**Hand-over after the visit to the rental firm**

They hire out warehouse trucks by the week and want a driverless counterbalanced pallet stacker. Their customers lack night-shift drivers and won't alter a building for a short hire, so it must find its way with nothing fixed to floor or walls. We should plan for 200 a year.

**Work**
- 1,500 kg at 500 mm from the fork face, lifted 3,000 mm in 45 s or less.
- Pallets of 800 x 1,200 and 1,000 x 1,200 mm, picked up by their 800 or 1,000 mm side.
- Fork mounting to ISO 2328 class 2A, 407 mm, as on the rest of the fleet.
- At least 1.0 m/s empty. Safe stopping sets the laden speed.
- Dry, smooth concrete, with gradients up to 3%.
- 7 hours' running on a 24 V battery, charging without staff.

**Room**
- 3,300 mm aisles, with a quarter turn into the rack.
- Doors 2,500 mm high and 1,200 mm wide.
- At most 2,800 mm long with forks, and 3,000 kg, for the depot's goods lift.

**Safety**
- Driverless trucks to ISO 3691-4, brakes to ISO 6292.
- People must be able to stop it from either side.

**Hire life**
These units get knocked every day, mostly below knee height, and nobody on site looks after them. One travelling fitter with hand tools and a lift table must change the battery in 30 minutes, and replace broken covers on site.

**Money and our shop**
Build cost should stay under 40,000 euros. We cut, fold and weld plate and assemble trucks. There is one gantry mill for large weldments, and it is busy. No single part may need more than 15,000 euros of tooling.

# The design

**Balancing 1.5 tonnes in a short truck**

The load decides the layout. I put the fork face 135 mm ahead of the load axle, so the load's centre is 635 mm out and tips with 1,500 x 0.635 = 953 kg m. The steered wheel stands 920 mm behind the axle. Adding up the pieces, I estimate 1,650 kg on it with empty forks, or 1,518 kg m of resistance, a ratio of 1.6. Laden, 1,650 - 953/0.92 leaves about 615 kg there.

About 880 kg of that truck is ballast, centred some 0.89 m behind the axle. Its 785 kg m are essential: without them only about 730 remain against 953. I could stretch the truck to the 2,800 mm limit and save roughly 200 kg of steel, but the aisle margin would shrink to about 100 mm. Steel is cheaper than that margin.

The ballast is three slabs, flame cut from S235: two upright ones 120 mm thick and one of 200 mm across the top. Cast iron would need a pattern and about 9% more volume. The slabs need only tapped holes, and chamfers on the upright pair to clear the chassis' welds.

**One wheel that drives and steers**

Two driven load wheels would grip better when laden. However, the mast leaves 15 mm inside each side frame, and the door width leaves 76 mm outside each axle head. No wheel gearbox fits there. One rear wheel, steering ±90°, turns the truck about the middle of its load axle and needs one traction motor.

On a 3% slope, with 2% rolling resistance, the 4.15 t laden truck needs 40.7 kN x 0.05 = 2.0 kN, or 258 N m at the Ø254 wheel. The 1.5 kW motor and 30:1 gearbox give 160 N m continuously and 520 at peak, so slopes are short-time duty. The tyre then needs a friction of 0.34, and more when it backs uphill, which unloads it.

Steering at a standstill is hardest with empty forks: 0.7 x 16.2 kN x 25.5 mm = 290 N m. The servo gives 155 rated and 400 peak, so this too must be brief.

The wheel tries to lift its drive plate off the chassis, which puts 16.2/6 = 2.7 kN on average into each of six M16 screws. The gears need a true 174 mm centre distance, so the slewing ring's recess and both pinion seats are milled in one set-up on this loose 25 mm plate. For the drive, the big weldment then needs only its two wall tops faced, reamed and tapped, which saves time on the gantry mill.

Braking on the drive wheel alone fails when laden. ISO 6292 asks 9.3% of the weight, 3.8 kN, from a wheel carrying 6.0 kN, and braking forks first unloads it further. I therefore add a 120 N m spring-applied brake inside each load wheel: 240/0.105 = 2.3 kN. The motor's 7 N m brake adds 7 x 30/0.127 = 1.65 kN.

**A mast that passes the door**

A single-stage mast reaching 3 m won't pass a 2,500 mm door. Two stages close to 1,994 mm over the screw heads: the rams lift the inner mast 1,500 mm and the chains double it.

The rams raise the load and the carriage twice over, plus the inner mast: 2 x 16.6 + 2.0 = 35.2 kN. Two Ø40 rams give 40 kN at 16 MPa. One ram in the middle would bend the crown plate with 16.6 kN x 197 mm = 3.3 kN m. Placed 78 mm outside the chains, the pair bends it with 1.3.

Extended, each ram is 3.38 m between its ends. With the rod's section throughout, it would buckle at 23 kN against a load of 17.6. A U-bolt below the upper tie shortens the free length to 1.85 m and raises that to 76 kN.

The load hangs 757 mm ahead of the chains. With the carriage's own weight that makes 11.8 kN m, or 18.4 kN on each carriage roller at 320 mm spacing. The inner mast's guides stand 1,830 mm apart when low but only 330 at full lift, where they carry 18 kN each.

The channels are rolled S355, sawn to length. Welding moves them, so every roller sits on a shim of 0 to 5 mm and each bronze pad on one of 0 to 4. These set 0.3 mm of play on the finished weldment and later take up wear. On the mast, only the two guide bars are milled after welding.

For tilt, I pivot the mast high and lay two 40/25 cylinders in the free space under the battery, 755 mm below the pivot. Load and mast ask for about 14 kN m; the cylinders give 30 at 16 MPa. From 1° forward to 6° back they use 92 of their 100 mm. Spherical bearings in the pivot blocks forgive the welded frame's errors.

The forks are bought, 100 x 40 mm. Each bends with 7,350 N x 0.5 m, about 140 MPa at the heel, and carries 750 kg against its rated 1,250 at 500 mm.

**Built to be knocked**

Below 290 mm the body is steel: an 8 mm skirt, 50 mm sills and 40 mm side frames, with a rubber contact edge round the rear and sides. The frames' thickness also leaves 12 mm of metal on each side of the M16 pivot screws in their top edges.

The hood and top cover are vacuum-formed ABS, 4.3 and 4 mm. Injection tools of that size would far exceed 15,000 euros; a male forming tool should not. It asks for draft and soft corners. The hollow lamp wings and sensor head are rotationally moulded nylon for the same reason. Four screws hold the hood, two of them behind the side panels.

The battery slides out sideways on two HDPE strips; 930 N at a friction of 0.15 takes about 140 N. A notched base plate lets it in one way round only. Its four screws are reached from both sides, so both panels come off.

**Eyes, stops and cables**

The navigation lidar tops out at 2,268 mm and looks over the mast at travel height. Two safety scanners guard the rear corners. A third looks out under the forks from the chassis, so tilt doesn't move its plane. Each side of the control box has a stop button. A contact plate on the left panel lets the truck charge itself.

The motor's cables hang free for about half a metre from a bridge above it, so 90° of steering is spread over that length. Cables and pressure hoses to the mast cross near the tilt axis. A spring keeps the carriage's cable taut over its own sheave.

Assembly starts with the welded, machined chassis, then wheels, drive unit and ballast. The motor follows from the rear, under the top slab, whose keyhole lets its upper shaft end pass, so it also comes out with the ballast in place. Battery shelf, power panel and pump come next. The mast is built and shimmed on the bench, then hoisted on with its pivot blocks. Forks, post, control box, covers and battery follow.

**Check against the brief**

- 1,500 kg to 3,000 mm: the rams and forks suffice by calculation; the mast's welds are to be tested. I estimate that the truck tips on a 7% slope with the load raised, so it only creeps then. Creeping doesn't weaken the brakes: the load wheels' 2.3/40.7 = 5.7% and the 2% rolling resistance already exceed that 7%. With the load raised, the controller therefore holds the truck to 0.1 m/s. Even a dead stop then lifts the centre of gravity, 615 x 920/4,150/0.07 = 1,950 mm up, by at most 100²/(2 x 9,810) = 0.5 mm, while tipping down a 3% slope takes 1,950 x (0.07 - 0.03)²/2 = 1.6 mm. From 0.3 m/s, the creep speed with empty forks, it could be 4.6 mm. To be tested at full lift.
- Lift time: 3,000/76 = 39 s, if the pump holds 2,300 rpm under load. To be tested.
- Pallets: they fit, as the forks lie 115 to 215 mm off centre and a Euro pallet's 800 mm side is open from 73 to 300, but full rating is missed on an evenly loaded 1,200 mm deep one. Its centre lies at 600 mm, where the same tipping moment allows 1,500 x 635/735 = 1,296 kg. The overload stop is therefore set to that figure, and to 1,600 kg only for jobs entered with a load centre of 500 mm or less. Will 1,296 kg do for the rental firm, since ballast for 1,500 kg would put 1,650 x 735/635 = 1,910 kg on the drive wheel?
- Fork mounting: 407 mm over the two bars, met. A plain class 2A fork hangs on, but lacks the sensors.
- Aisle: 1,303 + 1,426 + 200 clearance = 2,929 mm against 3,300. Met.
- Size: 2,519 x 1,048 x 2,268 mm, within 2,800 x 1,200 x 2,500. Met. At full lift the backrest reaches 3,935 mm, which site surveys must allow for.
- Mass: 2,400 kg is the specified estimate, but the pieces add up to about 2,650. Both are under 3,000; to be weighed.
- Speed: 2,500/30 = 83 rpm at the Ø254 wheel makes 1.1 m/s empty against 1.0, met. Laden and forks first, I limit it to 0.8.
- 3% gradient: peak torque suffices; grip when backing uphill laden is to be tested.
- 7 hours: 7.2 kWh allows 1.0 kW on average. Rolling laden takes 40.7 kN x 0.02 x 0.8 m/s = 0.65 kW at the wheel alone, so losses, lifts and electronics must be added up over a shift. To be tested, as is self-charging, which also needs a free-standing docking station that isn't in the model yet. 24 V is met.
- ISO 6292: 3.94/40.7 = 9.7% against 9.3%, as long as the drive wheel grips, which takes a friction of 0.53. To be tested; if it slips, the load wheels need stronger brakes.
- ISO 3691-4: to be assessed. Stops on both sides: met.
- Daily knocks: to be tested. From 290 mm up to knee height the rear is ABS, though the contact edge stands about 50 mm further out.
- Navigation without fixtures: to be tested. The raised mast hides part of the lidar's view.
- Battery change in 30 minutes: to be timed. Covers come off with hand tools: met.
- Cost: not costed. Flame-cut ballast, formed covers, shimmed weldments and a single drive serve it. Before release we need a costing against 40,000 euros, quotes for the forming and moulding tools against 15,000 each, and the gantry mill's hours for 200 trucks a year.

Three margins are thin. The load wheels carry 1,765 kg each against 1,900, and the drive wheel 1,650 against 1,800; hard braking toward either end can exceed these ratings. At worst it shifts the whole weight there: 4,150/2 = 2,075 kg on each load wheel when laden, and 2,650 on the drive wheel with empty forks. I therefore order the load wheels for peaks of 2,100 kg, and the drive wheel and gearbox for 2,650. Their makers must confirm these peaks before any truck goes out on hire. The overload stop can let 1,600 kg pass, though, which makes 4,250/2 = 2,125 kg, so the load wheels' ordered peak must still rise to that. The third margin is the upper tie. At 25 mm thick, I estimate, it would see 220 MPa at its weld toe. If the weld bears 90 MPa for two million cycles, it would last only 2,000,000 x (90/220)³ = 137,000 full lifts. This tie is therefore cut from 40 mm plate, like the side frames, which leaves 220 x (25/40)² = 86 MPa. It still needs a fatigue test before the first hire.

design.py (build123d, millimetres) builds the pieces and their assembly, and ends with product, the parts list, where each made piece names the folder of its shop programs. Part 1 of 6:

FILE: design.py
"""Driverless counterbalanced pallet stacker, 1,500 kg to 3,000 mm.

The truck's datum is the floor under the middle of the load axle; +x points along the forks.
Most pieces that stand once are drawn from that datum, the others round their own origin.
Steel screws are of class 10.9, and are set with threadlocker where they have no lock nut.
"""
import functools
import math

from build123d import *


# ---------------------------------------------------------------- axes
WHEEL_D, WHEEL_W, WHEEL_Y, HUB_D = 210, 80, 457, 165  # load wheels
AXLE_Z = WHEEL_D / 2
STEER_X, STEER_RANGE, DRIVE_D, DRIVE_W = -920, 90, 254, 102  # steered drive wheel
PIVOT_X, PIVOT_Z, TILT_FORWARD, TILT_BACK = -235, 905, 1, 6
STROKE, RAISED = 1500, 105  # of the inner mast; the chains double both

# ---------------------------------------------------------------- chassis
FRAME_Y, FRAME_T, FRAME_X, FRAME_TOP = 370, 40, -866, 1030
FRAME_OUT = FRAME_Y + FRAME_T
TOWER_X0, TOWER_X1, TOWER_Z = -300, -150, 850
WINDOW_X0, WINDOW_X1, WINDOW_Z0, WINDOW_Z1 = -675, -330, 265, 880  # battery and service window
FLOOR_X, FLOOR_Z, FLOOR_T, FLOOR_R, WHEEL_WELL = -1190, 75, 30, 60, 400
FLOOR_TOP = FLOOR_Z + FLOOR_T
SILL_T, SILL_X0, SILL_X1 = 50, -975, -172
SILL_OUT = FRAME_OUT + SILL_T
SILL_TOP = [(SILL_X1, 202), (-520, 215, 2500), (-800, 245, 1500), (SILL_X0, 270)]
SKIRT_X, SKIRT_T, SKIRT_TOP, SKIRT_CHAMFER = -1180, 8, 290, 125
BULKHEAD_X, BULKHEAD_T, BALLAST_TOP, CABLE_WINDOW_Z = -700, 15, 960, 600
BAY_X = BULKHEAD_X + BULKHEAD_T
WALL_T, WALL_TOP = 8, 1025  # between battery bay and mast
WALL_X = TOWER_X0 - WALL_T
BAY_Y, BAY_T, BAY_X0, BAY_SCREW_X = 215, 30, -1140, (-1110, -920, -735)  # walls of the drive bay
BAY_STOCK, BAY_RELIEF, DOWEL_X, DOWEL_D, DOWEL_L, DOWEL_DEPTH = 3, (18, 8), -830, 10, 40, 24  # their tops are faced in one plane after welding, and the cutter runs out in the relief
SHELF_Z, SHELF_T, SHELF_Y, SHELF_SCREW_AT = WINDOW_Z0, 8, 356, (-500, 328)  # level with the window's sill
LEDGE_X0, LEDGE_X1, LEDGE_W, LEDGE_T = -620, -380, 60, 25
BATTERY_X0, BATTERY_X1, BATTERY_W, BATTERY_H = -655, -342, 600, 285
STRIP_X, STRIP_W, STRIP_T, STRIP_END, STRIP_RAMP, STRIP_SCREW_Y, STRIP_SINK = (-600, -400), 40, 10, -406, 30, 240, 2  # the battery slides on two strips, out over the sill
BATTERY_Z, BATTERY_SCREWS = SHELF_Z + STRIP_T, [(x, y) for x in STRIP_X for y in (-325, 325)]
BASE_X0, BASE_X1, BASE_Y, BASE_T, BASE_KEY = BATTERY_X0 + 25, BATTERY_X1 - 25, 340, 12, (-560, -520, 20)  # its base plate, and the notch that fits one way round only
FENCE_T, FENCE_PLAY, FENCE_FLARE = 20, 0.5, (15, 60)  # leads the base plate to its screws
SLAB_T, SLAB_Y, SLAB_X, SLAB_NOSE, SLAB_TOP, TOP_SLAB_X, TOP_SLAB_Y = 120, 307.5, -1075, -1124, 760, -1072, 360  # ballast
SLAB_SCREW_Z, TOP_SLAB_SCREWS = (420, 660), [(-320, 860), (320, 860)]
WELD_RELIEF, SLAB_LIFT_X, TOP_SLAB_LIFT = 8, -905, (-885, 300)  # the slabs clear fillets of 10, and hang level from M20 eye bolts
KEYHOLE_D, KEYHOLE_W = 150, 60  # over the drive motor, which slides out to the rear with the ballast in place
FENDER_T, FENDER_TOP, CHEEK_T, WHEEL_GAP = 6, 226, 12, 7
CHEEK_Y = WHEEL_Y + WHEEL_W / 2 + WHEEL_GAP
AXLE_D, AXLE_HEAD, AXLE_HEAD_T, AXLE_SCREW_R = 40, 92, 8, 33
WHEEL_BEARING, SHEAVE_BEARING = (40, 80, 18), (30, 62, 16)  # 6208 and 6206
# Laden, the load wheels' brakes hold 2.3 kN and the drive wheel's 1.65: 9.7 percent of the weight, where ISO 6292 asks 9.3. The drive wheel keeps turning down to a friction of 0.53.
POCKET_R0, POCKET_R1, POCKET_DEPTH, DOG_D, DOG_DEPTH = 47, 70, 40, 10, 10  # each load wheel's brake lies in the inner face of its hub
POCKET_R, WHEEL_BRAKE_SCREW_AT, WHEEL_BRAKE_LEAD_AT, WHEEL_BRAKE_HOLE = (POCKET_R0 + POCKET_R1) / 2, (90, 150, 210), 120, 16  # degrees round the axle
EYE_X, EYE_Y, EYE_TOP, EYE_W, EYE_T = -828, 400, 1138, 68, 15
FOOT_X, FOOT_Y, FOOT_Z = -1050, 350, 28
BUMPER_Z, BUMPER_H, BUMPER_T, BUMPER_END, EDGE_T = 80, 32, 6, -245, 38
BUMPER_FRONT_SCREWS, BUMPER_SIDE_SCREWS, BUMPER_SCREW_Z = (-280, 0, 280), (-880, -320), 93
SCANNER_X, SCANNER_Y, SCANNER_D, SCANNER_H, SCANNER_PITCH, GUARD_Z, GUARD_T = -1138, 410, 80, 122, 44, 238, 8
SCANNER_CABLE_Z = 135
LOW_SCANNER_X, LOW_SCANNER_Z, LOW_BRACKET_T, LOW_BRACKET_Y, LOW_CABLE_Z = -220, 82, 6, 70, 228  # on the chassis, so that its plane stays level, 158 above the floor
LOW_BRACKET_SCREWS = [(side * 56, 130) for side in (-1, 1)]
CORNER_COVER_W, CORNER_COVER_H, CORNER_COVER_T, CORNER_COVER_AT, CORNER_COVER_PITCH = 60, 22, 3, (42, 272), 38  # along the skirt's right corner, and up
SERVICE_W, SERVICE_T, SERVICE_SCREWS = 380, 3, [(y, z) for y in (-134, 134) for z in (132, 262)]

# ---------------------------------------------------------------- drive and steering
DRIVE_Z = DRIVE_D / 2
HEAD_LOW, HEAD_HIGH, GEAR_Z, LAY_Y = 258, 298, 325, 82  # gearbox head, ring gear, lay shaft
MODULE, RING_TEETH, PINION_TEETH, GEAR_T, BACKLASH, PINION_ANGLES = 3, 96, 20, 25, 0.2, (135, 225)  # the servo's pinion and the angle encoder's
MESH = MODULE * (RING_TEETH + PINION_TEETH) / 2
PINIONS = [(STEER_X + MESH * math.cos(a), MESH * math.sin(a)) for a in map(math.radians, PINION_ANGLES)]
SLEW_BORE, SLEW_D, SLEW_T, SLEW_INNER_R, SLEW_OUTER_R, SLEW_SINK = 160, 295, 35, 92, 135, 11
SLEW_Z = GEAR_Z + GEAR_T
SLEW_TOP, RECESS_D, RECESS_DEPTH = SLEW_Z + SLEW_T, SLEW_D + 0.06, 3  # the recess centres the slewing ring, and so sets the gears' distance
PLATE_Z, PLATE_T, PLATE_BORE = SLEW_TOP - RECESS_DEPTH, 25, 232
PLATE_TOP = PLATE_Z + PLATE_T
LAND_Y, LAND_DEPTH = 186, 1  # the plate lies on two lands, cut with the recess
BAY_TOP = PLATE_Z + LAND_DEPTH
SPIGOT_D, MOTOR_Z, MOTOR_TOP, MOTOR_D, MOTOR_SCREW_R, MOTOR_SEAT = 142, 333, 590, 150, 60, 518
BRAKE_D, BRAKE_H, BRAKE_SCREW_R = 128, 48, 56
TERMINAL_X, TERMINAL_TOP, BRIDGE_TOP, BRIDGE_T, BRIDGE_SCREW_Y = 100, 530, 1020, 3, 98  # the motor's leads hang free from the bridge to its terminal box
SERVO_NOSE, SERVO_SCREW, SERVO_SHAFT = 40, 33, 22
STOP_R, STOP_ANGLE, STOP_D, STOP_LOW, LUG_Z = 173, 100, 24, 302, 318
WHEEL_SCREW_R, GEAR_RATIO, LAY_RATIO = 45, 30, 6

# ---------------------------------------------------------------- mast and carriage
MAST_X, MAST_D, CHANNEL_H, CHANNEL_T, OUTER_Y = -77.5, 121, 50, 16, 335
MAST_BACK, MAST_FRONT = MAST_X - MAST_D / 2, MAST_X + MAST_D / 2
MAST_FOOT_Z, MAST_FOOT_T, MAST_PLATE_T, MAST_FOOT_X, OUTER_TOP = 40, 30, 20, -280, 1950
MAST_Z = MAST_FOOT_Z + MAST_FOOT_T
FOOT_NOTCH_X, FOOT_NOTCH_R, FOOT_RIB_X, FOOT_RIB_Y, FOOT_RIB_H = MAST_BACK - 10, 15, -255, 317, 170  # a rib beside each ram carries its 17.6 kN into the channel
INNER_Z, CROWN_Z, CROWN_T, CROWN_X, CROWN_Y, BAND_T, BAND_Z = 52 + RAISED, 2075, 15, -260, 338, 8, 2003
ARCH_Y, ARCH_H, ARCH_R = 260, 28, 30  # in the lower edge of the crown's band
TIE_Z, TIE_T, UPPER_TIE_T, TIE_X, BRACE_Z, BRACE_W, BRACE_H, BRACE_T = (1005, 1640), 25, 40, -275, (290, 1184), 490, 90, 15  # the chains' pull puts 86 MPa on the upper tie's weld toes
RAM_X, RAM_Y, RAM_D, ROD_D, RAM_TOP, RAM_GUARD_X, RAM_GUARD_Y, RAM_GUARD_T, RAM_GUARD_TOP = -180, 275, 52, 40, 1870, -250, 308, 6, 1940
LEAK_Y, LEAK_Z, LEAK_BOSS, LEAK_HOLE, ELBOW_DROP, GLAND_H = 335, 1850, (16, 3), 24, 36, 50  # each ram's leak-off hose hangs from an elbow, and bows out over the upper tie
LEAK_PORT_Y, LEAK_BOW_Y = RAM_Y + RAM_D / 2 + LEAK_BOSS[1], OUTER_Y + MAST_PLATE_T + 6
RAM_SPIGOT, RAM_FLOAT, RAM_END_PLAY, BALL_R, BALL_D, BALL_H = 20, 3, 0.5, 27, 36, 11  # a ram stands between two ball washers to DIN 6319, and its head floats in the crown
RAM_SINK_D, RAM_SINK = 40, 10  # a washer and screw keep each of its end pins, the lower ones sunk in the mast's foot
RAM_Z, RAM_PORT_X, RAM_PORT_TOP, RAM_GAP, RAM_WAY = MAST_Z + BALL_H, -44, 65, 4, 45  # it is laid into open notches in the ties, at this angle
CLAMP_Z, CLAMP_BOLT, CLAMP_LEG, CLAMP_SHIM_T, CLAMP_BRACKET_T = TIE_Z[1] - 32, 8, 58, 6, 8  # one U-bolt holds it, on a shim of 3 to 9 and in slots
CLAMP_R, CLAMP_Y = (RAM_D + CLAMP_BOLT) / 2, RAM_Y + RAM_D / 2 + CLAMP_SHIM_T
CLAMP_GAP, CLAMP_SNIPE = 3, 12  # the bolt's bracket stands clear of the channel and of the tie's weld
ROLLER_D, ROLLER_W, ROLLER_H, ROLLER_COLLAR, ROLLER_SPIGOT, ROLLER_PLAY = 88.4, 30, 44, (60, 8), (45, 8), 0.3  # combined bearing
ROLLER_PIN, ROLLER_JOURNAL, ROLLER_CAP_T, ROLLER_SCREW_R, STUB_SEAT = 40, 58, 6, 13.5, 8.5  # it is screwed onto its stub once that is welded
ROLLER_SHIM_T, PAD_SHIM_T = 2.5, 2  # shims of 0 to 5 and 0 to 4 set the guides' play on the finished weldments, and take up wear
INNER_Y = OUTER_Y - CHANNEL_T - ROLLER_H - ROLLER_PLAY
# Rated load puts 11.8 kN m on the guides: 18.4 kN on a carriage roller (795 MPa on its track); on a mast roller 3 kN with the forks down and 18 kN (780 MPa) at full lift.
FOOT_ROLLER_Z, TOP_ROLLER_Z, CARRIAGE_ROLLER_Z = 90 + RAISED, 1920, (90 + 2 * RAISED, 410 + 2 * RAISED)
OVER_TRAVEL = 10  # beyond full lift the carriage's plates meet the crown, with their top rollers' centres 50 inside the channels
CARRIAGE_TOP = CROWN_Z - (STROKE - RAISED) - OVER_TRAVEL
PAD_T, PAD_W, PAD_Z0, PAD_Z1, PAD_SCREW_Z, PAD_SINK = 8, 30, 1858, 1938, (1868, 1888), 1.5
GUIDE_T, GUIDE_W, GUIDE_Z, GUIDE_BEVEL, GUIDE_LEAD, GUIDE_STOCK = 18, 35, FOOT_ROLLER_Z + 160, 8, 3, 1  # the inner mast's guide bar runs between wear pad and top roller; a rolled J section has it as a third flange
PAD_X = MAST_BACK + CHANNEL_T + PAD_SHIM_T
GUIDE_X = PAD_X + PAD_T + ROLLER_PLAY
TOP_ROLLER_X, GATE_Z = GUIDE_X + GUIDE_T + ROLLER_PLAY + ROLLER_D / 2, 1775  # above the gate the front flange is cut away, and the foot roller goes in
SHEAVE_X, SHEAVE_Z, SHEAVE_D, SHEAVE_W, SHEAVE_GAP, CHAIN_R, CHAIN_Y, CHAIN_T, CABLE_Y = -184, 1965, 140, 48, 3, 62, 197, 12, -90
SHEAVE_Y = (-CHAIN_Y, CHAIN_Y, CABLE_Y)
HANGER_T, KEEPER_R, CHAIN_GUARD_GAP, CHAIN_GUARD_T = 15, 25, 5, 20
ANCHOR_H, TAKE_UP = 50, 45  # a chain anchor's head, and the thread left under it on the mast to take up wear
LINK_PITCH, LINK_H, LINK_T, LINK_PIN, LINK_ROW, END_LINKS = 15.875, 15, 4.8, 6, 9.8, 3  # leaf chain BL566 to ISO 4347; its plates lie in pairs
BLOCK_W, BLOCK_TOP, BLOCK_SCREW, BLOCK_BORE, TRUNNION_D = 120, 960, 42, 46, 40
PIVOT_BORE, PIVOT_D, PIVOT_BALL, PIVOT_INNER_W, PIVOT_OUTER_W, SHIM_T = 35, 55, 47, 25, 20, 2  # spherical plain bearing GE 35 ES, which bears 6 degrees of misalignment
TILT_X, TILT_Y, TILT_Z, TILT_LENGTH, TILT_CLOSED, TILT_PIN, LUG_T, LUG_GAP = -215, 150, 150, 292, 275, 20, 15, 26
TILT_BASE_X = TILT_X - TILT_LENGTH
FLOOR_LUG_HOLE, MAST_LUG_HOLE = TILT_PIN + 0.3, TILT_PIN + 0.1
LIMIT_X, LIMIT_Y, FLAG_Z, FLAG_W, FLAG_H = -197, (60, -60), (BRACE_Z[1] - 20, BRACE_Z[0] + 15), 20, 60  # bottom and top switch, each with a flag on a line of its own
ENCODER_AT, ENCODER_BOX, TILT_SENSOR_AT, MAST_JUNCTION_AT = (-79, 140), (88, 80, 55), (-184, -165), (-205, 165)
FORK_X, FORK_Z, FORK_L, FORK_W, FORK_T, FORK_Y, FORK_TIP = 135, 25 + 2 * RAISED, 1150, 100, 40, 165, 16
BAR_X, BAR_T, LIP_T, LIP_H, BAR_SPAN = 55, 40, 16, 13, 407  # ISO 2328 class 2A
HOOK_PLAY, EDGE_STOCK = 1.5, 2  # of the forks on the bars; what is milled off the bars' flame-cut edges
BAR_FRONT, LOW_BAR_Z = BAR_X + BAR_T, FORK_Z + 76
TOP_BAR_Z = LOW_BAR_Z + BAR_SPAN
LOW_BAR_Y, LOW_BAR_TOP, TOP_BAR_Y, TOP_BAR_LOW, EAR_Y, EAR_TOP = 270, 420, 425, 575, 385, 775
NOTCH_Y, NOTCH_W, NOTCH_DEPTH = [side * (FORK_Y + 80 * k) for side in (-1, 1) for k in range(2)], 12.5, 10  # for the forks' lock screws
CARRIAGE_Y, CARRIAGE_WAIST, BEAM_Z = INNER_Y - CHANNEL_T - ROLLER_H - ROLLER_PLAY - MAST_PLATE_T, -90, 415
GROOVE_END, GROOVE_TOP, GROOVE_R, GROOVE_W, GROOVE_DEPTH = 1040, 262, 27, 6, 8  # for the tip sensor's cable, along the fork's neutral fibre
GROOVE_COVER_W, GROOVE_COVER_T, GROOVE_COVER_PLAY = 12, 2, 0.3  # a steel strip is bonded over it, sunk in the fork's side
TIP_SENSOR_X, TIP_SENSOR_Y, TIP_SENSOR_H, TIP_SCREW_X = 1060, 25, 12, (-8, 16)  # under the blade's outer edge
HEEL_SCREWS, FLAP_AT, FLAP_L, FLAP_T, FLAP_ANGLE = [(-27, 58), (-27, 86)], (-9.5, -11), 80, 14, 55  # the pallet folds the flap back behind the fork's face
REST_Y, REST_TOP, REST_T, REST_RAIL_Z, REST_SLATS, REST_SCREW_Z, MOUNT_T = 470, 1145, 8, 865, (-385, -231, -77, 77, 231, 385), (597, 751), 8

# ---------------------------------------------------------------- covers
HOOD_T, HOOD_PLAY, HOOD_Z, SEAM_X, SKIN_Y = 4.3, 0.05, 292, -868, 417
HOOD_X = SKIRT_X - HOOD_T
# inner face of the hood: x, z and depth of the sunk panel along a shoulder; then y, set-back, drop and whether it is sunk there
HOOD_PROFILE = [(SKIRT_X, 250, 0), (SKIRT_X, 340, 0), (SKIRT_X, 395, 0), (SKIRT_X, 430, 0), (SKIRT_X, 452, 0), (SKIRT_X, 472, 24), (SKIRT_X, 494, 24), (SKIRT_X, 530, 24), (SKIRT_X, 585, 24), (SKIRT_X, 650, 24), (-1165, 725, 24), (-1128, 880, 24), (-1092, 1005, 24), (-1064, 1068, 24), (-1010, 1098, 24), (-920, 1102, 24), (-780, 1108, 24)]
HOOD_PLAN = [(0, 0, 0, 1), (90, 0, 0, 1), (130, 0, 0, 1), (160, 0, 0, 1), (185, 0, 0, 1), (209, 0, 0, 0), (235, 3, 0, 0), (270, 9, 0, 0), (322, 22, 0, 0), (378, 52, 0, 0), (405, 104, 12, 0), (408.6, 170, 34, 0), (410.4, 255, 68, 0), (413, 375, 150, 0)]
PANEL_FLARE = 25  # the sunk panel widens toward the top
HOOD_SCREWS, HOOD_WASHER_T = [(y, 354) for y in (-146, 146)], 1.6
HOOD_TAB_AT, HOOD_TAB_R, HOOD_SEAT_Y = (-902, 900), 9, 414.7  # its upper screws lie behind the side panels
COVER_T, COVER_END, COVER_RIM, COVER_TOP, COVER_FALL, COVER_CROWN = 4, -338, 958, 1104, 0.06, 0.00012
COVER_PLAN = [(0, 0, 24), (100, 0, 24), (155, 0, 24), (185, 0, 24), (210, 0, 24), (234, 0, 0), (260, 0, 0), (295, 0, 0), (335, 0, 0), (380, 0, 0), (405, 12, 0), (409.3, 36, 0), (410.1, 70, 0), (411.2, 120, 0), (413, 195, 0)]  # inner face: y, drop, depth of the sunk panel
COVER_SCREWS, COVER_NOTCH_Z = [(-740, 1005), (-500, 976)], 1060
SIDE_T, LATCH_X, LATCH_Z, LOCK_AT, PLATE_AT = 2.5, -555, 835, (-500, 922), (-226, 794)
LATCH_SCREWS = [(x, z) for x in (-46, 46) for z in (-45, 45)]
HOOK_X, HOOK_T, PANEL_PLAY = (-645, -362), 5, 0.6
CLINCH_HOLE = 5.4  # for M4 self-clinching nuts
CHARGE_X, CHARGE_Z, CHARGE_W, CHARGE_H, CHARGE_PAD = -540, 437, 228, 205, 45
CHARGE_SCREWS = [(x, z) for x in (-98, 98) for z in (-86, 86)]
CHARGE_TIES, CHARGE_SOCKET_AT = [(CHARGE_X + x, 560) for x in (-45, 45)], (-520, 255)  # the charge leads are tied behind the panel, and plug into the battery
HANDLE_X, HANDLE_Z, HANDLE_PITCH = -640, 936, 64
KNOB_AT, KNOB_TOP, LOOP_AT = (-760, -332), 1168, (-852, 332)
LOOP_HOLE, LOOP_SLOT, LOOP_D = 20, 18, 12  # the cable's hole is open to the seam, so the top cover comes off over finished wiring

# ---------------------------------------------------------------- power bay
PUMP_X, PUMP_Z, PUMP_FOOT, PUMP_PITCH, PUMP_BRACKET_T = -450, 705, 67, 82, 10
PUMP_BRACKET_SCREWS = [(y, z) for y in (-45, 5) for z in (700, 750)]
PANEL_T, PANEL_W, PANEL_Z0, PANEL_Z1 = 6, 560, 640, 940
PANEL_SCREWS = [(y, z) for y in (-266, 266) for z in (654, 926)]
FOOT_T = 5  # of every boxed device
# y, z, width, height, depth and studs
POWER_DEVICES = {"Traction controller-1": (-155, 735, 165, 155, 62, 5), "Steering drive-1": (-165, 878, 130, 90, 45, 0), "Main contactor-1": (100, 870, 60, 75, 55, 2), "Main contactor-2": (0, 870, 60, 75, 55, 2),
                 "Precharge unit-1": (100, 808, 60, 36, 40, 2), "Main fuse-1": (205, 885, 80, 40, 30, 2), "Converter-1": (150, 735, 160, 100, 50, 0), "Steering fuse-1": (5, 780, 46, 40, 30, 2), "Control fuse-1": (5, 690, 46, 40, 30, 2)}
TERMINAL_BOX_AT, TERMINAL_BOX, CHASSIS_JUNCTION_AT, JUNCTION_BOX = (-770, 305), (80, 90, 50), (-770, 205), (80, 60, 45)  # on the top ballast

# ---------------------------------------------------------------- post, control box and head
POST_X, POST_W, POST_D, POST_T, POST_R, POST_TOP, FLANGE_T, HEAD_PLATE_T = -800, 200, 100, 6, 12, 2094, 15, 5
HEAD_SEAT = POST_TOP + HEAD_PLATE_T
POST_SCREWS = [(POST_X + x, y) for x in (-65, 65) for y in (-135, 135)]
BOX_BACK = POST_X - POST_D / 2
BOX_X, BOX_W, BOX_Z0, BOX_Z1, BOX_T, DOOR_D, DOOR_GAP = -1075, 750, 1252, 1640, 2, 20, 2
BOX_RIM, BOX_PLATE_X = BOX_X + DOOR_D + DOOR_GAP, BOX_BACK - BOX_T - PANEL_T
BOX_SCREWS = [(y, z) for y in (-70, 70) for z in (1285, 1607)]
TAB_X, TAB_T, TAB_SCREWS = -905, 6, [(-882, y) for y in (-60, 60)]  # holds the box's roof to the post
BOX_CABLE_Z, HEAD_CABLE_Z, POST_CABLE_Z, CABLE_HOLE = 1320, 1560, 1015, 48
SCREEN_Z, SCREEN_W, SCREEN_H, SCREEN_D, SCREEN_RIM = 1479, 204, 145, 34, 7
BUTTON_AT, BUTTON_HOLE = [(176 - 56 * k, 1338) for k in range(5)], 22.3
KEY_AT, SOCKET_AT, DOOR_LATCH_AT = (-110, 1338), [(-164, 1355), (-164, 1308)], [(-327, 1571), (-327, 1322)]
HINGE_X, HINGE_Z, HINGE_SCREW_X, HINGE_SCREW_Z, KNUCKLE_D, KNUCKLE_Y, DOOR_SWING = BOX_RIM - DOOR_GAP / 2, (1300, 1446, 1592), (-1064, -1043), (-16, 16), 9, 5.6, 183
STOP_AT, ANTENNA_AT, SOUNDER_Y, SOUNDER_SCREWS = (-985, 1310), (-975, 1594), 305, [(285, 1605), (325, 1605)]
COMPUTER, RAIL_Y, RAIL_Z, RAIL_L = (205, 1450, 190, 150, 60, 0), -190, 1545, 290
SAFETY_Y, SWITCH_Y, TERMINALS_Y, RELAY_Y = -270, -200, -145, (-101, -76)  # along the rail; the valves' relay and the brake's
BOARD_Y, BOARD_Z, BOARD_W, BOARD_H, BOARD_T, BOARD_INSET, STANDOFF_L = -215, 1380, 130, 90, 1.6, 5, 10
BOARD_PLUGS = {"feed": (-44, 36), "supply": (-26, 36), "bus": (-10, 36), "valves": (-25, -36), "lamps": (25, -36)}
BOARD_HOLES = [(u * (BOARD_W / 2 - BOARD_INSET), v * (BOARD_H / 2 - BOARD_INSET)) for u in (-1, 1) for v in (-1, 1)]
BRACKET_X, BRACKET_KNEE, BRACKET_HEEL, BRACKET_LOW, GUSSET_T = -975, 1180, -885, 1112, 6
RIVET_HOLE, RIVET_HEAD_T = 7, 1  # M5 blind rivet nuts
HEAD_Z, HEAD_TOP, HEAD_T, HEAD_R, HEAD_Y, HEAD_NOSE, HEAD_TAIL = HEAD_SEAT + RIVET_HEAD_T, 2222, 4, 7, 125, -1035, -700
HEAD_PLAN = [(HEAD_NOSE, 76, 14), (-937, 86, 12), (-920, HEAD_Y, 20), (HEAD_TAIL, HEAD_Y, 16)]
HEAD_OPENING = [(HEAD_NOSE + 12, 46), (-900, 46), (-900, 92), (HEAD_TAIL - 11, 92)]
HEAD_SCREWS = [(x, side * y) for x, y in ((-1005, 60), (-730, 106)) for side in (-1, 1)]
WING_Y = HEAD_Y + RIVET_HEAD_T
WING = [(WING_Y, -896, -714, 2100, 2214), (160, -878, -660, 2099, 2201), (195, -852, -606, 2093, 2184), (226, -826, -596, 2090, 2168), (250, -808, -640, 2094, 2160)]  # y, x0, x1, z0, z1
WING_R = 16
WING_SCREWS, WING_HOLE_AT, WING_HOLE = [(-865, 2125), (-865, 2190), (-735, 2190)], (-775, 2134), 46
LAMP_Z, SIDE_LAMP_AT, CAMERA_Z = 2190, (-775, 2128), 2135
LIDAR_D, LIDAR_Z, LIDAR_TOP, STAND_T = 84, 2190, 2268, 3
STAND_SCREW_X, HEAD_CABLE_Y = 74, 66
HEAD_HOLE, TIE_HOLE, SKIRT_HOLE, CABLE_WINDOW = 40, 26, 24, (260, 60, 20)  # cable ways, each lined with edge trim

X, Y, Z = Vector(1, 0, 0), Vector(0, 1, 0), Vector(0, 0, 1)
SIDES = (-1, 1)
CUT = Mode.SUBTRACT
PITCH = {3: 0.5, 4: 0.7, 5: 0.8, 6: 1, 8: 1.25, 10: 1.5, 12: 1.75, 16: 2, 20: 2.5}
CLEAR = {3: 3.4, 4: 4.5, 5: 5.5, 6: 6.6, 8: 9, 10: 11, 12: 13.5, 16: 17.5, 20: 22}
TAPPED = []  # filled by tap() while a piece is built; see threads_of()


# ---------------------------------------------------------------- features
def outline(points, radius=0):
    """A face through corners (u, v) or (u, v, corner radius)."""
    with BuildSketch(mode=Mode.PRIVATE) as sketch:
        with BuildLine():
            Polyline(*[p[:2] for p in points], close=True)
        make_face()
        for u, v, r in [(*p, radius)[:3] for p in points]:
            if r:
                fillet(sketch.vertices().sort_by_distance((u, v, 0))[0], r)
    face = sketch.face()
    return face if face.normal_at().Z > 0 else -face


def rectangle(u0, u1, v0, v1, radius=0):
    return outline([(u0, v0), (u1, v0), (u1, v1), (u0, v1)], radius)


def both_sides(points):
    """The corners of one half, followed by their mirror images in u."""
    return [*points, *[(-p[0], *p[1:]) for p in reversed(points) if p[0]]]


def across(points):
    """The same, mirrored in v."""
    return [*points, *[(p[0], -p[1], *p[2:]) for p in reversed(points) if p[1]]]


def prism(face, axis, start, end, mode=Mode.ADD):
    """Extrudes a sketch between two levels; it is drawn in (y, z) for "x", (x, z) for "y", (x, y) for "z"."""
    plane, way = {"x": (Plane.YZ.offset(start), X), "y": (Plane.XZ.offset(-start), Y), "z": (Plane.XY.offset(start), Z)}[axis]
    extrude(plane * face, amount=end - start, dir=way, mode=mode)


def block(x0, x1, y0, y1, z0, z1, radius=0, axis="z", mode=Mode.ADD):
    spans = {"x": sorted((x0, x1)), "y": sorted((y0, y1)), "z": sorted((z0, z1))}
    start, end = spans.pop(axis)
    prism(rectangle(*[v for span in spans.values() for v in span], radius), axis, start, end, mode)


def at(point, way=Z, x_dir=None):
    """A place whose z axis points along way."""
    return Location(Plane(origin=point, z_dir=way, x_dir=x_dir or (X if abs(Vector(way).X) < 1e-9 else None)))


def bosses(points, way, d, length, mode=Mode.ADD):
    with Locations(*[at(p, way) for p in points]):
        Cylinder(d / 2, length, align=(Align.CENTER, Align.CENTER, Align.MIN), mode=mode)


def holes(points, way, d, depth):
    bosses(points, way, d, depth, CUT)


def cones(points, way, d0, d1, length, mode=CUT):
    with Locations(*[at(p, way) for p in points]):
        Cone(d0 / 2, d1 / 2, length, align=(Align.CENTER, Align.CENTER, Align.MIN), mode=mode)


def countersink(points, way, d, above=0):
    """For an ISO 10642 head, flush at points."""
    cones([Vector(p) - way * above for p in points], way, 2.24 * d + 2 * above, d, 0.62 * d + above)


def tap(points, way, d, depth, blind=False, pitch=None):
    """Tapped holes; a blind one is drilled two pitches deeper and ends in the drill's point."""
    holes(points, way, d, depth)
    pitch = pitch or PITCH[d]
    if blind:
        core, drilled = round(d - pitch + 0.01, 1), depth + 2 * pitch
        holes(points, way, core, drilled)
        cones([Vector(p) + way * drilled for p in points], way, core, 0, 0.3 * core)
    TAPPED.extend(dict(male=False, d=d, pitch=pitch, blind=blind, **{"from": tuple(Vector(p)), "to": tuple(Vector(p) + way * depth)}) for p in points)


def male_thread(point, way, d, length, pitch=None):
    bosses([point], way, d, length)
    TAPPED.append(dict(male=True, d=d, pitch=pitch or PITCH[d], **{"from": tuple(Vector(point)), "to": tuple(Vector(point) + way * length)}))


def turned(profile, mode=Mode.ADD, place=Location()):
    """Revolves corners (radius, z) or (radius, z, corner radius) about z."""
    revolve(place * (Plane.XZ * outline(profile)), axis=Axis.Z.located(place), mode=mode)


def folded(points, t, radius):
    """The section of a sheet whose outer face runs through points; the metal lies to the left of that line."""
    corners = [Vector(p[:2]) for p in points]
    ways = [(b - a).normalized() for a, b in zip(corners, corners[1:])]
    right, left = [], []
    for corner, p, a, b in zip(corners, points, [ways[0], *ways], [*ways, ways[-1]]):
        inner = corner + Z.cross(a + b) * (t / (1 + a.dot(b)))
        turn, r = a.cross(b).Z, (*p, radius)[2]
        right.append((corner.X, corner.Y, 0 if abs(turn) < 1e-9 else r + t * (turn > 0)))
        left.append((inner.X, inner.Y, 0 if abs(turn) < 1e-9 else r + t * (turn < 0)))
    return outline(right + left[::-1])


def circle_of(count, radius, z, centre=(0, 0), start=0):
    return [(centre[0] + radius * math.cos(a), centre[1] + radius * math.sin(a), z) for a in (math.radians(start + 360 * k / count) for k in range(count))]


THREADS = {}


def piece(make):
    """Builds a piece once, and keeps the threads that it was given."""
    @functools.cache
    @functools.wraps(make)
    def build(*sizes):
        first = len(TAPPED)
        solid = make(*sizes)
        THREADS[id(solid)] = TAPPED[first:]
        del TAPPED[first:]
        return solid
    return build


def threads_of(solid):
    return THREADS[id(solid)]


def faired(corners):
    """Points on the smooth curve that a polygon of corners leads, two to a side."""
    ends = [corners[0] * 2 - corners[1], *corners, corners[-1] * 2 - corners[-2]]
    points = []
    for a, b, c, d in zip(ends, ends[1:], ends[2:], ends[3:]):
        points += [(a + b * 4 + c) / 6, (a + b * 23 + c * 23 + d) / 48]
    return [*points, corners[-1]]


def blend(value, width):
    """Rises smoothly from 0 to 1 over width, about value = 0."""
    t = min(max(value / width + 0.5, 0), 1)
    return t * t * (3 - 2 * t)


# ---------------------------------------------------------------- hood, top cover and head
def lofted_skin(sections):
    """A smooth face through faired sections."""
    rows = zip(*[faired(section) for section in sections])
    return Face.make_surface_from_array_of_points([faired(row) for row in rows], tol=0.3, min_deg=3, max_deg=3)


@functools.cache
def hood_skin():
    """The shoulder profile, set back and lowered toward each side, with the centre panel sunk into it."""
    (_, low, _), (back, top, _) = HOOD_PROFILE[0], HOOD_PROFILE[-1]
    sections = []
    for y, setback, drop, sunk in both_sides(HOOD_PLAN[::-1]):
        sections.append([])
        for x, z, depth in HOOD_PROFILE:
            high, lean = (z - low) / (top - low), math.radians(90) * blend(z - 1062, 130)
            flare = math.copysign(PANEL_FLARE * high ** 2, y) * (100 < abs(y) < 300)
            x, z = x + sunk * depth * math.cos(lean), z - sunk * depth * math.sin(lean)
            sections[-1].append(Vector(back + (x - back) * (1 - setback / (back - SKIRT_X)), y + flare, z - drop * high))
    return lofted_skin(sections)


@functools.cache
def cover_skin():
    """The hood's last section, carried on toward the mast; the sunk panel runs out."""
    top = lambda s: COVER_TOP - COVER_FALL * s - COVER_CROWN * s * s
    return lofted_skin([[Vector(SEAM_X + s, y, top(s) - drop - depth * blend(400 - s, 450)) for s in range(-120, 700, 100)] for y, drop, depth in both_sides(COVER_PLAN[::-1])])


def sheet_on(skin, wall):
    """A formed sheet whose inner face is skin."""
    return Solid.thicken(skin, math.copysign(wall, skin.normal_at().dot(Z - X)))


@piece
def make_hood():
    with BuildPart() as hood:
        add(sheet_on(hood_skin(), HOOD_T))
        block(HOOD_X - 50, SEAM_X, -500, 500, HOOD_Z, 1200, mode=Mode.INTERSECT)
        holes([(HOOD_X - 2, y, z) for y, z in HOOD_SCREWS], X, CLEAR[6], 10)
        for side in SIDES:
            holes([(HOOD_TAB_AT[0], side * SKIN_Y, HOOD_TAB_AT[1])], -side * Y, CLEAR[4], 10)
    return hood.part


def cover_notches():
    """For the post and the two lifting eyes, each with the level of its floor."""
    eye = lambda side: rectangle(SEAM_X - 20, EYE_X + EYE_W / 2 + 6, *sorted((side * (EYE_Y - 14), side * (SKIN_Y + 20))), 8)
    return [(rectangle(SEAM_X - 20, POST_X + POST_D / 2 + 3, -POST_W / 2 - 3, POST_W / 2 + 3, 8), COVER_NOTCH_Z), *[(eye(side), COVER_NOTCH_Z) for side in SIDES]]


@piece
def make_top_cover():
    with BuildPart() as cover:
        add(sheet_on(cover_skin(), COVER_T))
        block(SEAM_X + 2, COVER_END, -500, 500, COVER_RIM, 1200, mode=Mode.INTERSECT)
        for notch, low in cover_notches():
            prism(notch, "z", low, 1200, CUT)
        holes([(*KNOB_AT, COVER_TOP + 10)], -Z, 16, 40)
        holes([(*LOOP_AT, COVER_TOP + 10)], -Z, LOOP_HOLE, 40)
        block(SEAM_X, LOOP_AT[0], LOOP_AT[1] - LOOP_SLOT / 2, LOOP_AT[1] + LOOP_SLOT / 2, COVER_NOTCH_Z, 1200, mode=CUT)
        for side in SIDES:  # the screws lie behind the side panels
            holes([(x, side * SKIN_Y, z) for x, z in COVER_SCREWS], -side * Y, CLEAR[4], 10)
    return cover.part


def head_plan(inset=0):
    """The head from above: a narrow nose on a wide body."""
    plan = outline(across(HEAD_PLAN))
    return Face(plan.outer_wire().offset_2d(-inset)) if inset else plan


def head_body(inset=0):
    with BuildPart(mode=Mode.PRIVATE) as body:
        prism(head_plan(inset), "z", HEAD_Z + inset, HEAD_TOP - inset)
        fillet(body.edges().group_by(Axis.Z)[0] + body.edges().group_by(Axis.Z)[-1], HEAD_R - inset)
    return body.part


def head_opening():
    return outline(across(HEAD_OPENING), 10)


@piece
def make_head_shell():
    with BuildPart() as shell:
        add(head_body())
        add(head_body(HEAD_T), mode=CUT)
        prism(head_opening(), "z", HEAD_Z, HEAD_Z + HEAD_T, CUT)
        holes([(x, y, HEAD_Z) for x, y in HEAD_SCREWS], Z, RIVET_HOLE, HEAD_T)
        holes([(POST_X, 0, HEAD_TOP)], -Z, LIDAR_D + 2, HEAD_T)
        holes([(HEAD_NOSE, 0, LAMP_Z)], X, BUTTON_HOLE, HEAD_T)
        holes([(HEAD_NOSE, y, CAMERA_Z) for y in (-40, 40)], X, CLEAR[4], HEAD_T)
        holes([(HEAD_NOSE, 0, CAMERA_Z)], X, 16, HEAD_T)
        holes([(WING_HOLE_AT[0], -HEAD_Y, WING_HOLE_AT[1])], Y, WING_HOLE, 2 * HEAD_Y)
        holes([(x, -HEAD_Y, z) for x, z in WING_SCREWS], Y, CLEAR[5], 2 * HEAD_Y)
    return shell.part


def wing_limits(y):
    """Leading and trailing edge, underside and top of a wing, on the smooth curves through its sections."""
    weights = [math.prod((y - other[0]) / (row[0] - other[0]) for other in WING if other is not row) for row in WING]
    return [sum(weight * row[k] for weight, row in zip(weights, WING)) for k in (1, 2, 3, 4)]


def wing_body(side, inset=0):
    """A swept, drooping pod that carries a marker lamp."""
    root, tip, sections = WING[0][0] + inset, WING[-1][0] - inset, []
    for y in (root + (tip - root) * k / 7 for k in range(8)):
        ball = [(wing_limits(y + inset * math.sin(a)), inset * math.cos(a)) for a in map(math.radians, range(-80, 81, 10))]
        inward = lambda *ks: max(sum((-1) ** k * limits[k] for k in ks) / math.sqrt(len(ks)) + wall for limits, wall in ball)  # an even wall, at a side or a corner
        radius = lambda i, k: WING_R + (inward(i, k) - (inward(i) + inward(k)) / math.sqrt(2)) / (math.sqrt(2) - 1)
        sections.append(Plane.XZ.offset(-side * y) * outline([((-1) ** i * inward(i), (-1) ** k * inward(k), radius(i, k)) for i, k in ((0, 2), (1, 2), (1, 3), (0, 3))]))
    with BuildPart(mode=Mode.PRIVATE) as body:
        loft(sections)
    return body.part


@piece
def make_wing(side):
    with BuildPart() as wing:
        add(wing_body(side))
        add(wing_body(side, HEAD_T), mode=CUT)
        holes([(WING_HOLE_AT[0], side * WING_Y, WING_HOLE_AT[1])], side * Y, WING_HOLE, HEAD_T + 1)
        holes([(x, side * WING_Y, z) for x, z in WING_SCREWS], side * Y, RIVET_HOLE, HEAD_T + 1)
        holes([(SIDE_LAMP_AT[0], side * WING[-1][0], SIDE_LAMP_AT[1])], -side * Y, BUTTON_HOLE, HEAD_T + 1)
    return wing.part


HANDLE_SCREWS = [(HANDLE_X, SKIN_Y, HANDLE_Z + side * HANDLE_PITCH / 2) for side in SIDES]


@piece
def make_side_panel(side):
    low = [(x, z + 1, *r) for x, z, *r in SILL_TOP]
    edge = [(SILL_X0, 289), (-945, 296, 22), (-944, 620, 2000), (-930, 890, 900), (-906, 1076, 70), (-740, 1071, 1500), (-545, 1050, 1500), (TOWER_X0 - 2, 1008, 14),
            (TOWER_X0 - 2, TOWER_Z - 3, 4), (TOWER_X1, TOWER_Z - 3, 4), (TOWER_X1, FENDER_TOP + 2, 2), (SILL_X1 - 2, FENDER_TOP + 2, 2), (SILL_X1 - 2, low[0][1])]
    y, way = side * SKIN_Y, side * Y
    with BuildPart() as panel:
        prism(outline(low[1:] + edge), "y", *sorted((y, y + side * SIDE_T)))
        if side < 0:
            block(LATCH_X - 39, LATCH_X + 39, y, y - SIDE_T, LATCH_Z - 54, LATCH_Z + 46, 5, "y", CUT)
            holes([(LATCH_X + x, y, LATCH_Z + z) for x, z in LATCH_SCREWS], way, CLINCH_HOLE, SIDE_T)
        else:
            holes([(LOCK_AT[0], y, LOCK_AT[1])], way, CLEAR[10], SIDE_T)
            holes([(CHARGE_X, y, CHARGE_Z + z) for z in (-CHARGE_PAD, CHARGE_PAD)], way, 30, SIDE_T)
            holes([(CHARGE_X + x, y, CHARGE_Z + z) for x, z in CHARGE_SCREWS] + [(x, y, z) for x, z in CHARGE_TIES], way, CLEAR[5], SIDE_T)
            holes(HANDLE_SCREWS, way, CLEAR[4], SIDE_T)
            countersink(HANDLE_SCREWS, way, 4)  # flush, to pass the top cover's rim
    return panel.part


@piece
def make_panel_hook():  # drops over the sill of the frame's window, and lets the panel tip out
    gap, reach = SKIN_Y - FRAME_OUT - PANEL_PLAY, SKIN_Y - FRAME_Y + PANEL_PLAY
    with BuildPart() as hook:
        prism(outline([(0, -15), (0, 25), (-reach - 11, 25, 8), (-reach - 11, -15, 2), (-reach - 2, -15), (-reach, -8), (-reach, 0), (-gap, 0), (2 - gap, -15)]), "x", -HOOK_T / 2, HOOK_T / 2)
    return hook.part


@piece
def make_lock_pad():
    with BuildPart() as pad:
        block(-15, 15, FRAME_OUT - SKIN_Y, 0, -15, 15, 3, "y")
        holes([(0, 0, 0)], -Y, CLEAR[10], 10)
    return pad.part


@piece
def make_rating_plate():
    with BuildPart() as plate:
        block(-65, 65, -48, 48, 0, 1, 3)
    return plate.part


# ---------------------------------------------------------------- chassis
def round_axle(y, *angles):
    return [(POCKET_R * math.cos(a), y, AXLE_Z + POCKET_R * math.sin(a)) for a in map(math.radians, angles)]


@piece
def make_side_frame(side):
    y, mid = side * FRAME_OUT, side * (FRAME_Y + FRAME_T / 2)
    nose = [(-110, FLOOR_Z, 60), (-60, 55, 60), (55, 55, 48), (55, 150, 40), (0, FENDER_TOP, 10), (TOWER_X1, FENDER_TOP, 10)]
    top = [(TOWER_X1, TOWER_Z), (TOWER_X0, TOWER_Z), (TOWER_X0, 962), (-440, 986), (-740, 1024), (EYE_X + EYE_W / 2 + 6, FRAME_TOP), (FRAME_X, FRAME_TOP)]
    low, keeper = WINDOW_Z1 - 25 * (side < 0), [(LATCH_X + 37.5, WINDOW_Z1 - 25, 3), (LATCH_X + 37.5, WINDOW_Z1, 3), (LATCH_X - 37.5, WINDOW_Z1, 3), (LATCH_X - 37.5, WINDOW_Z1 - 25, 3)]
    lintel = [(WINDOW_X1, low), *keeper * (side < 0), (WINDOW_X0, low)]  # the latch's cup stands in the notch
    (tab_x, tab_z), r = HOOD_TAB_AT, HOOD_TAB_R
    tab = [(FRAME_X, tab_z + r + 2, 5), (tab_x - r, tab_z + r + 2, r), (tab_x - r, tab_z - r - 2, r), (FRAME_X, tab_z - r - 2, 5)]  # for the hood
    with BuildPart() as frame:
        prism(outline([(SILL_X0, FLOOR_Z), *nose, *top, *tab, (FRAME_X, SKIRT_TOP, 10), (SILL_X0, SKIRT_TOP)]), "y", *sorted((y, side * FRAME_Y)))
        prism(outline([(WINDOW_X0, WINDOW_Z0), (WINDOW_X1, WINDOW_Z0), *lintel], 25), "y", *sorted((y, side * FRAME_Y)), CUT)
        holes([(0, y, AXLE_Z)], -side * Y, AXLE_D, FRAME_T)
        holes(round_axle(y, *WHEEL_BRAKE_SCREW_AT), -side * Y, CLEAR[8], FRAME_T)
        holes(round_axle(y, WHEEL_BRAKE_LEAD_AT), -side * Y, WHEEL_BRAKE_HOLE, FRAME_T)
        tap([(PIVOT_X + x, mid, TOWER_Z) for x in (-BLOCK_SCREW, BLOCK_SCREW)], -Z, 16, 35, True)
        tap([(x, y, z) for x, z in (*COVER_SCREWS, HOOD_TAB_AT)], -side * Y, 4, 11, True)
        if side > 0:
            tap([(LOCK_AT[0], y, LOCK_AT[1])], -Y, 10, 20, True)
    return frame.part


@piece
def make_sill(side):
    with BuildPart() as sill:
        prism(outline([(SILL_X0, FLOOR_Z + 3), (SILL_X1, FLOOR_Z + 3), *SILL_TOP]), "y", *sorted((side * FRAME_OUT, side * SILL_OUT)))
        tap([(x, side * SILL_OUT, BUMPER_SCREW_Z) for x in BUMPER_SIDE_SCREWS], -side * Y, 6, 17, True)
    return sill.part


def scanner_screws(x, y, z):
    return [(x, y + step, z) for step in (-SCANNER_PITCH / 2, SCANNER_PITCH / 2)]


CORNER_SCREWS = [p for side in SIDES for p in scanner_screws(SCANNER_X, side * SCANNER_Y, FLOOR_Z)]

@piece
def make_floor():
    with BuildPart() as floor:
        prism(outline(across([(FLOOR_X, SILL_OUT, FLOOR_R), (SILL_X0, SILL_OUT), (SILL_X0, FRAME_Y), (TOWER_X0, FRAME_Y)])), "z", FLOOR_Z, FLOOR_TOP)
        holes([(STEER_X, 0, FLOOR_Z)], Z, WHEEL_WELL, FLOOR_T)
        for y0, y1 in ((-340, -195), (-105, 105), (195, 340)):  # the battery bay breathes and drains through these
            block(BATTERY_X0, BATTERY_X1, y0, y1, FLOOR_Z, FLOOR_TOP, 30, mode=CUT)
        tap([(FOOT_X, side * FOOT_Y, FLOOR_Z) for side in SIDES], Z, 20, FLOOR_T)
        tap([(FLOOR_X, y, BUMPER_SCREW_Z) for y in BUMPER_FRONT_SCREWS], X, 6, 17, True)
        holes(CORNER_SCREWS, Z, CLEAR[6], FLOOR_T)
        countersink(CORNER_SCREWS, Z, 6)
    return floor.part


SKIRT_HOLES = [((SKIRT_X + SKIRT_CHAMFER / 2, side * (FRAME_OUT - SKIRT_CHAMFER / 2), SCANNER_CABLE_Z), Vector(1, -side, 0)) for side in SIDES]
CORNER_COVER = at(Vector(SKIRT_X, SKIRT_CHAMFER - FRAME_OUT, CORNER_COVER_AT[1]) + (X - Y).normalized() * CORNER_COVER_AT[0], -X - Y, X - Y)


def corner_cover_screws(out):
    return [(CORNER_COVER * Pos(side * CORNER_COVER_PITCH / 2, 0, out)).position for side in SIDES]


@piece
def make_skirt():
    corner = [(SILL_X0, FRAME_OUT), (SKIRT_X + SKIRT_CHAMFER, FRAME_OUT), (SKIRT_X, FRAME_OUT - SKIRT_CHAMFER)]
    with BuildPart() as skirt:
        prism(folded(across(corner), SKIRT_T, 12), "z", FLOOR_TOP, SKIRT_TOP)
        for y, z in HOOD_SCREWS:  # tabs behind the hood
            prism(outline([(y - 22, SKIRT_TOP), (y + 22, SKIRT_TOP), (y + 22, z + 18, 10), (y - 22, z + 18, 10)]), "x", SKIRT_X, SKIRT_X + SKIRT_T)
        block(SKIRT_X, SKIRT_X + SKIRT_T, -110, 110, 135, 260, 15, "x", CUT)
        tap([(SKIRT_X, y, z) for y, z in HOOD_SCREWS], X, 6, SKIRT_T)
        tap([(SKIRT_X, y, z) for y, z in SERVICE_SCREWS], X, 8, SKIRT_T)
        tap(corner_cover_screws(0), (X + Y).normalized(), 5, SKIRT_T)
        for point, way in SKIRT_HOLES:  # for the scanner's and the contact edge's cables
            holes([point], way, SKIRT_HOLE, SKIRT_T)
    return skirt.part


@piece
def make_service_plate():
    with BuildPart() as plate:
        block(SKIRT_X - SERVICE_T, SKIRT_X, -SERVICE_W / 2, SERVICE_W / 2, FLOOR_TOP + 10, SKIRT_TOP - 2, 4, "x")
        holes([(SKIRT_X, y, z) for y, z in SERVICE_SCREWS], -X, CLEAR[8], SERVICE_T)
    return plate.part


@piece
def make_corner_cover():
    with BuildPart() as cover:
        block(-CORNER_COVER_W / 2, CORNER_COVER_W / 2, -CORNER_COVER_H / 2, CORNER_COVER_H / 2, 0, CORNER_COVER_T, 3)
        holes([(side * CORNER_COVER_PITCH / 2, 0, 0) for side in SIDES], Z, CLEAR[5], CORNER_COVER_T)
    return cover.part


@piece
def make_scanner_guard():
    """Lies on the skirt's corner; drawn round the middle of that face, +x outward."""
    half = SKIRT_CHAMFER / math.sqrt(2)
    with BuildPart() as guard:
        prism(outline(across([(0, half), (-45, half + 45), (-22, half + 68, 10), (122, 0, 62)])), "z", -GUARD_T / 2, GUARD_T / 2)
    return guard.part


def bay_wall_outline(top):
    relief_x, relief_z = BULKHEAD_X - BAY_RELIEF[0], BAY_TOP - BAY_RELIEF[1]
    return outline([(BAY_X0, FLOOR_TOP), (BULKHEAD_X, FLOOR_TOP), (BULKHEAD_X, relief_z), (relief_x, relief_z, 5), (relief_x, top), (BAY_X0, top)])


DOWEL_PILOT, DOWEL_DRILLED = DOWEL_D - 0.2, DOWEL_DEPTH + 2


@piece
def make_bay_wall():
    with BuildPart() as wall:
        prism(bay_wall_outline(BAY_TOP), "y", -BAY_T / 2, BAY_T / 2)
        tap([(x, 0, BAY_TOP) for x in BAY_SCREW_X], -Z, 16, 35, True)
        holes([(DOWEL_X, 0, BAY_TOP)], -Z, DOWEL_D, DOWEL_DEPTH)
        holes([(DOWEL_X, 0, BAY_TOP)], -Z, DOWEL_PILOT, DOWEL_DRILLED)
        cones([(DOWEL_X, 0, BAY_TOP - DOWEL_DRILLED)], -Z, DOWEL_PILOT, 0, 0.3 * DOWEL_PILOT)
    return wall.part


def cable_way(width, height=None, radius=None, grow=0):
    """A round hole or a window, about its middle."""
    if not height:
        return Face(Wire.make_circle(width / 2 + grow))
    return rectangle(-width / 2 - grow, width / 2 + grow, -height / 2 - grow, height / 2 + grow, radius + grow)


BALLAST_SCREWS = [(side * SLAB_Y, z) for side in SIDES for z in SLAB_SCREW_Z] + TOP_SLAB_SCREWS


@piece
def make_bulkhead():
    with BuildPart() as wall:
        block(BULKHEAD_X, BAY_X, -FRAME_Y, FRAME_Y, FLOOR_TOP, BALLAST_TOP)
        prism(Pos(0, CABLE_WINDOW_Z) * cable_way(*CABLE_WINDOW), "x", BULKHEAD_X, BAY_X, CUT)
        holes([(BULKHEAD_X, y, z) for y, z in BALLAST_SCREWS], X, CLEAR[20], BULKHEAD_T)
        tap([(BAY_X, y, z) for y, z in PANEL_SCREWS], -X, 8, BULKHEAD_T)
    return wall.part


@piece
def make_front_wall():
    slots = [p for side in SIDES for p in ((side * TILT_Y - 40, FLOOR_TOP), (side * TILT_Y - 40, 205, 20), (side * TILT_Y + 40, 205, 20), (side * TILT_Y + 40, FLOOR_TOP))]
    top = both_sides([(FRAME_Y, 962), (FRAME_Y - 30, WALL_TOP, 20), (230, WALL_TOP, 10), (230, WALL_TOP - 30, 10)])
    with BuildPart() as wall:
        prism(outline([(-FRAME_Y, FLOOR_TOP), *slots, (FRAME_Y, FLOOR_TOP), *top]), "x", WALL_X, TOWER_X0)
        prism(Pos(0, PIVOT_Z) * cable_way(*CABLE_WINDOW), "x", WALL_X, TOWER_X0, CUT)  # hoses and cables cross to the mast on its pivot axis
        holes([(WALL_X, y, z) for y, z in PUMP_BRACKET_SCREWS], X, CLEAR[10], WALL_T)
        holes([(WALL_X, 0, LOW_CABLE_Z)], X, SKIRT_HOLE, WALL_T)
        tap([(TOWER_X0, y, z) for y, z in LOW_BRACKET_SCREWS], -X, 8, WALL_T)
    return wall.part


LOW_SCANNER_SCREWS = scanner_screws(LOW_SCANNER_X, 0, LOW_SCANNER_Z - LOW_BRACKET_T)


@piece
def make_scanner_bracket():  # reaches over the mast's foot
    low = LOW_SCANNER_Z - LOW_BRACKET_T
    with BuildPart() as bracket:
        prism(folded([(TOWER_X0, 150), (TOWER_X0, low), (LOW_SCANNER_X + SCANNER_D / 2, low)], LOW_BRACKET_T, 8), "y", -LOW_BRACKET_Y, LOW_BRACKET_Y)
        holes([(TOWER_X0, y, z) for y, z in LOW_BRACKET_SCREWS], X, CLEAR[8], LOW_BRACKET_T)
        holes(LOW_SCANNER_SCREWS, Z, CLEAR[6], LOW_BRACKET_T)
        countersink(LOW_SCANNER_SCREWS, Z, 6)
    return bracket.part


@piece
def make_ledge():
    with BuildPart() as ledge:
        block(LEDGE_X0, LEDGE_X1, -LEDGE_W / 2, LEDGE_W / 2, -LEDGE_T / 2, LEDGE_T / 2)
        tap([(x, FRAME_Y - LEDGE_W / 2 - y, LEDGE_T / 2) for x, y in BATTERY_SCREWS if y > 0], -Z, 10, LEDGE_T)
        tap([(SHELF_SCREW_AT[0], FRAME_Y - LEDGE_W / 2 - SHELF_SCREW_AT[1], LEDGE_T / 2)], -Z, 6, LEDGE_T)
    return ledge.part


SHELF_SCREWS = [(SHELF_SCREW_AT[0], side * SHELF_SCREW_AT[1], SHELF_Z) for side in SIDES]
STRIP_SCREWS = [(x, side * STRIP_SCREW_Y) for x in STRIP_X for side in SIDES]
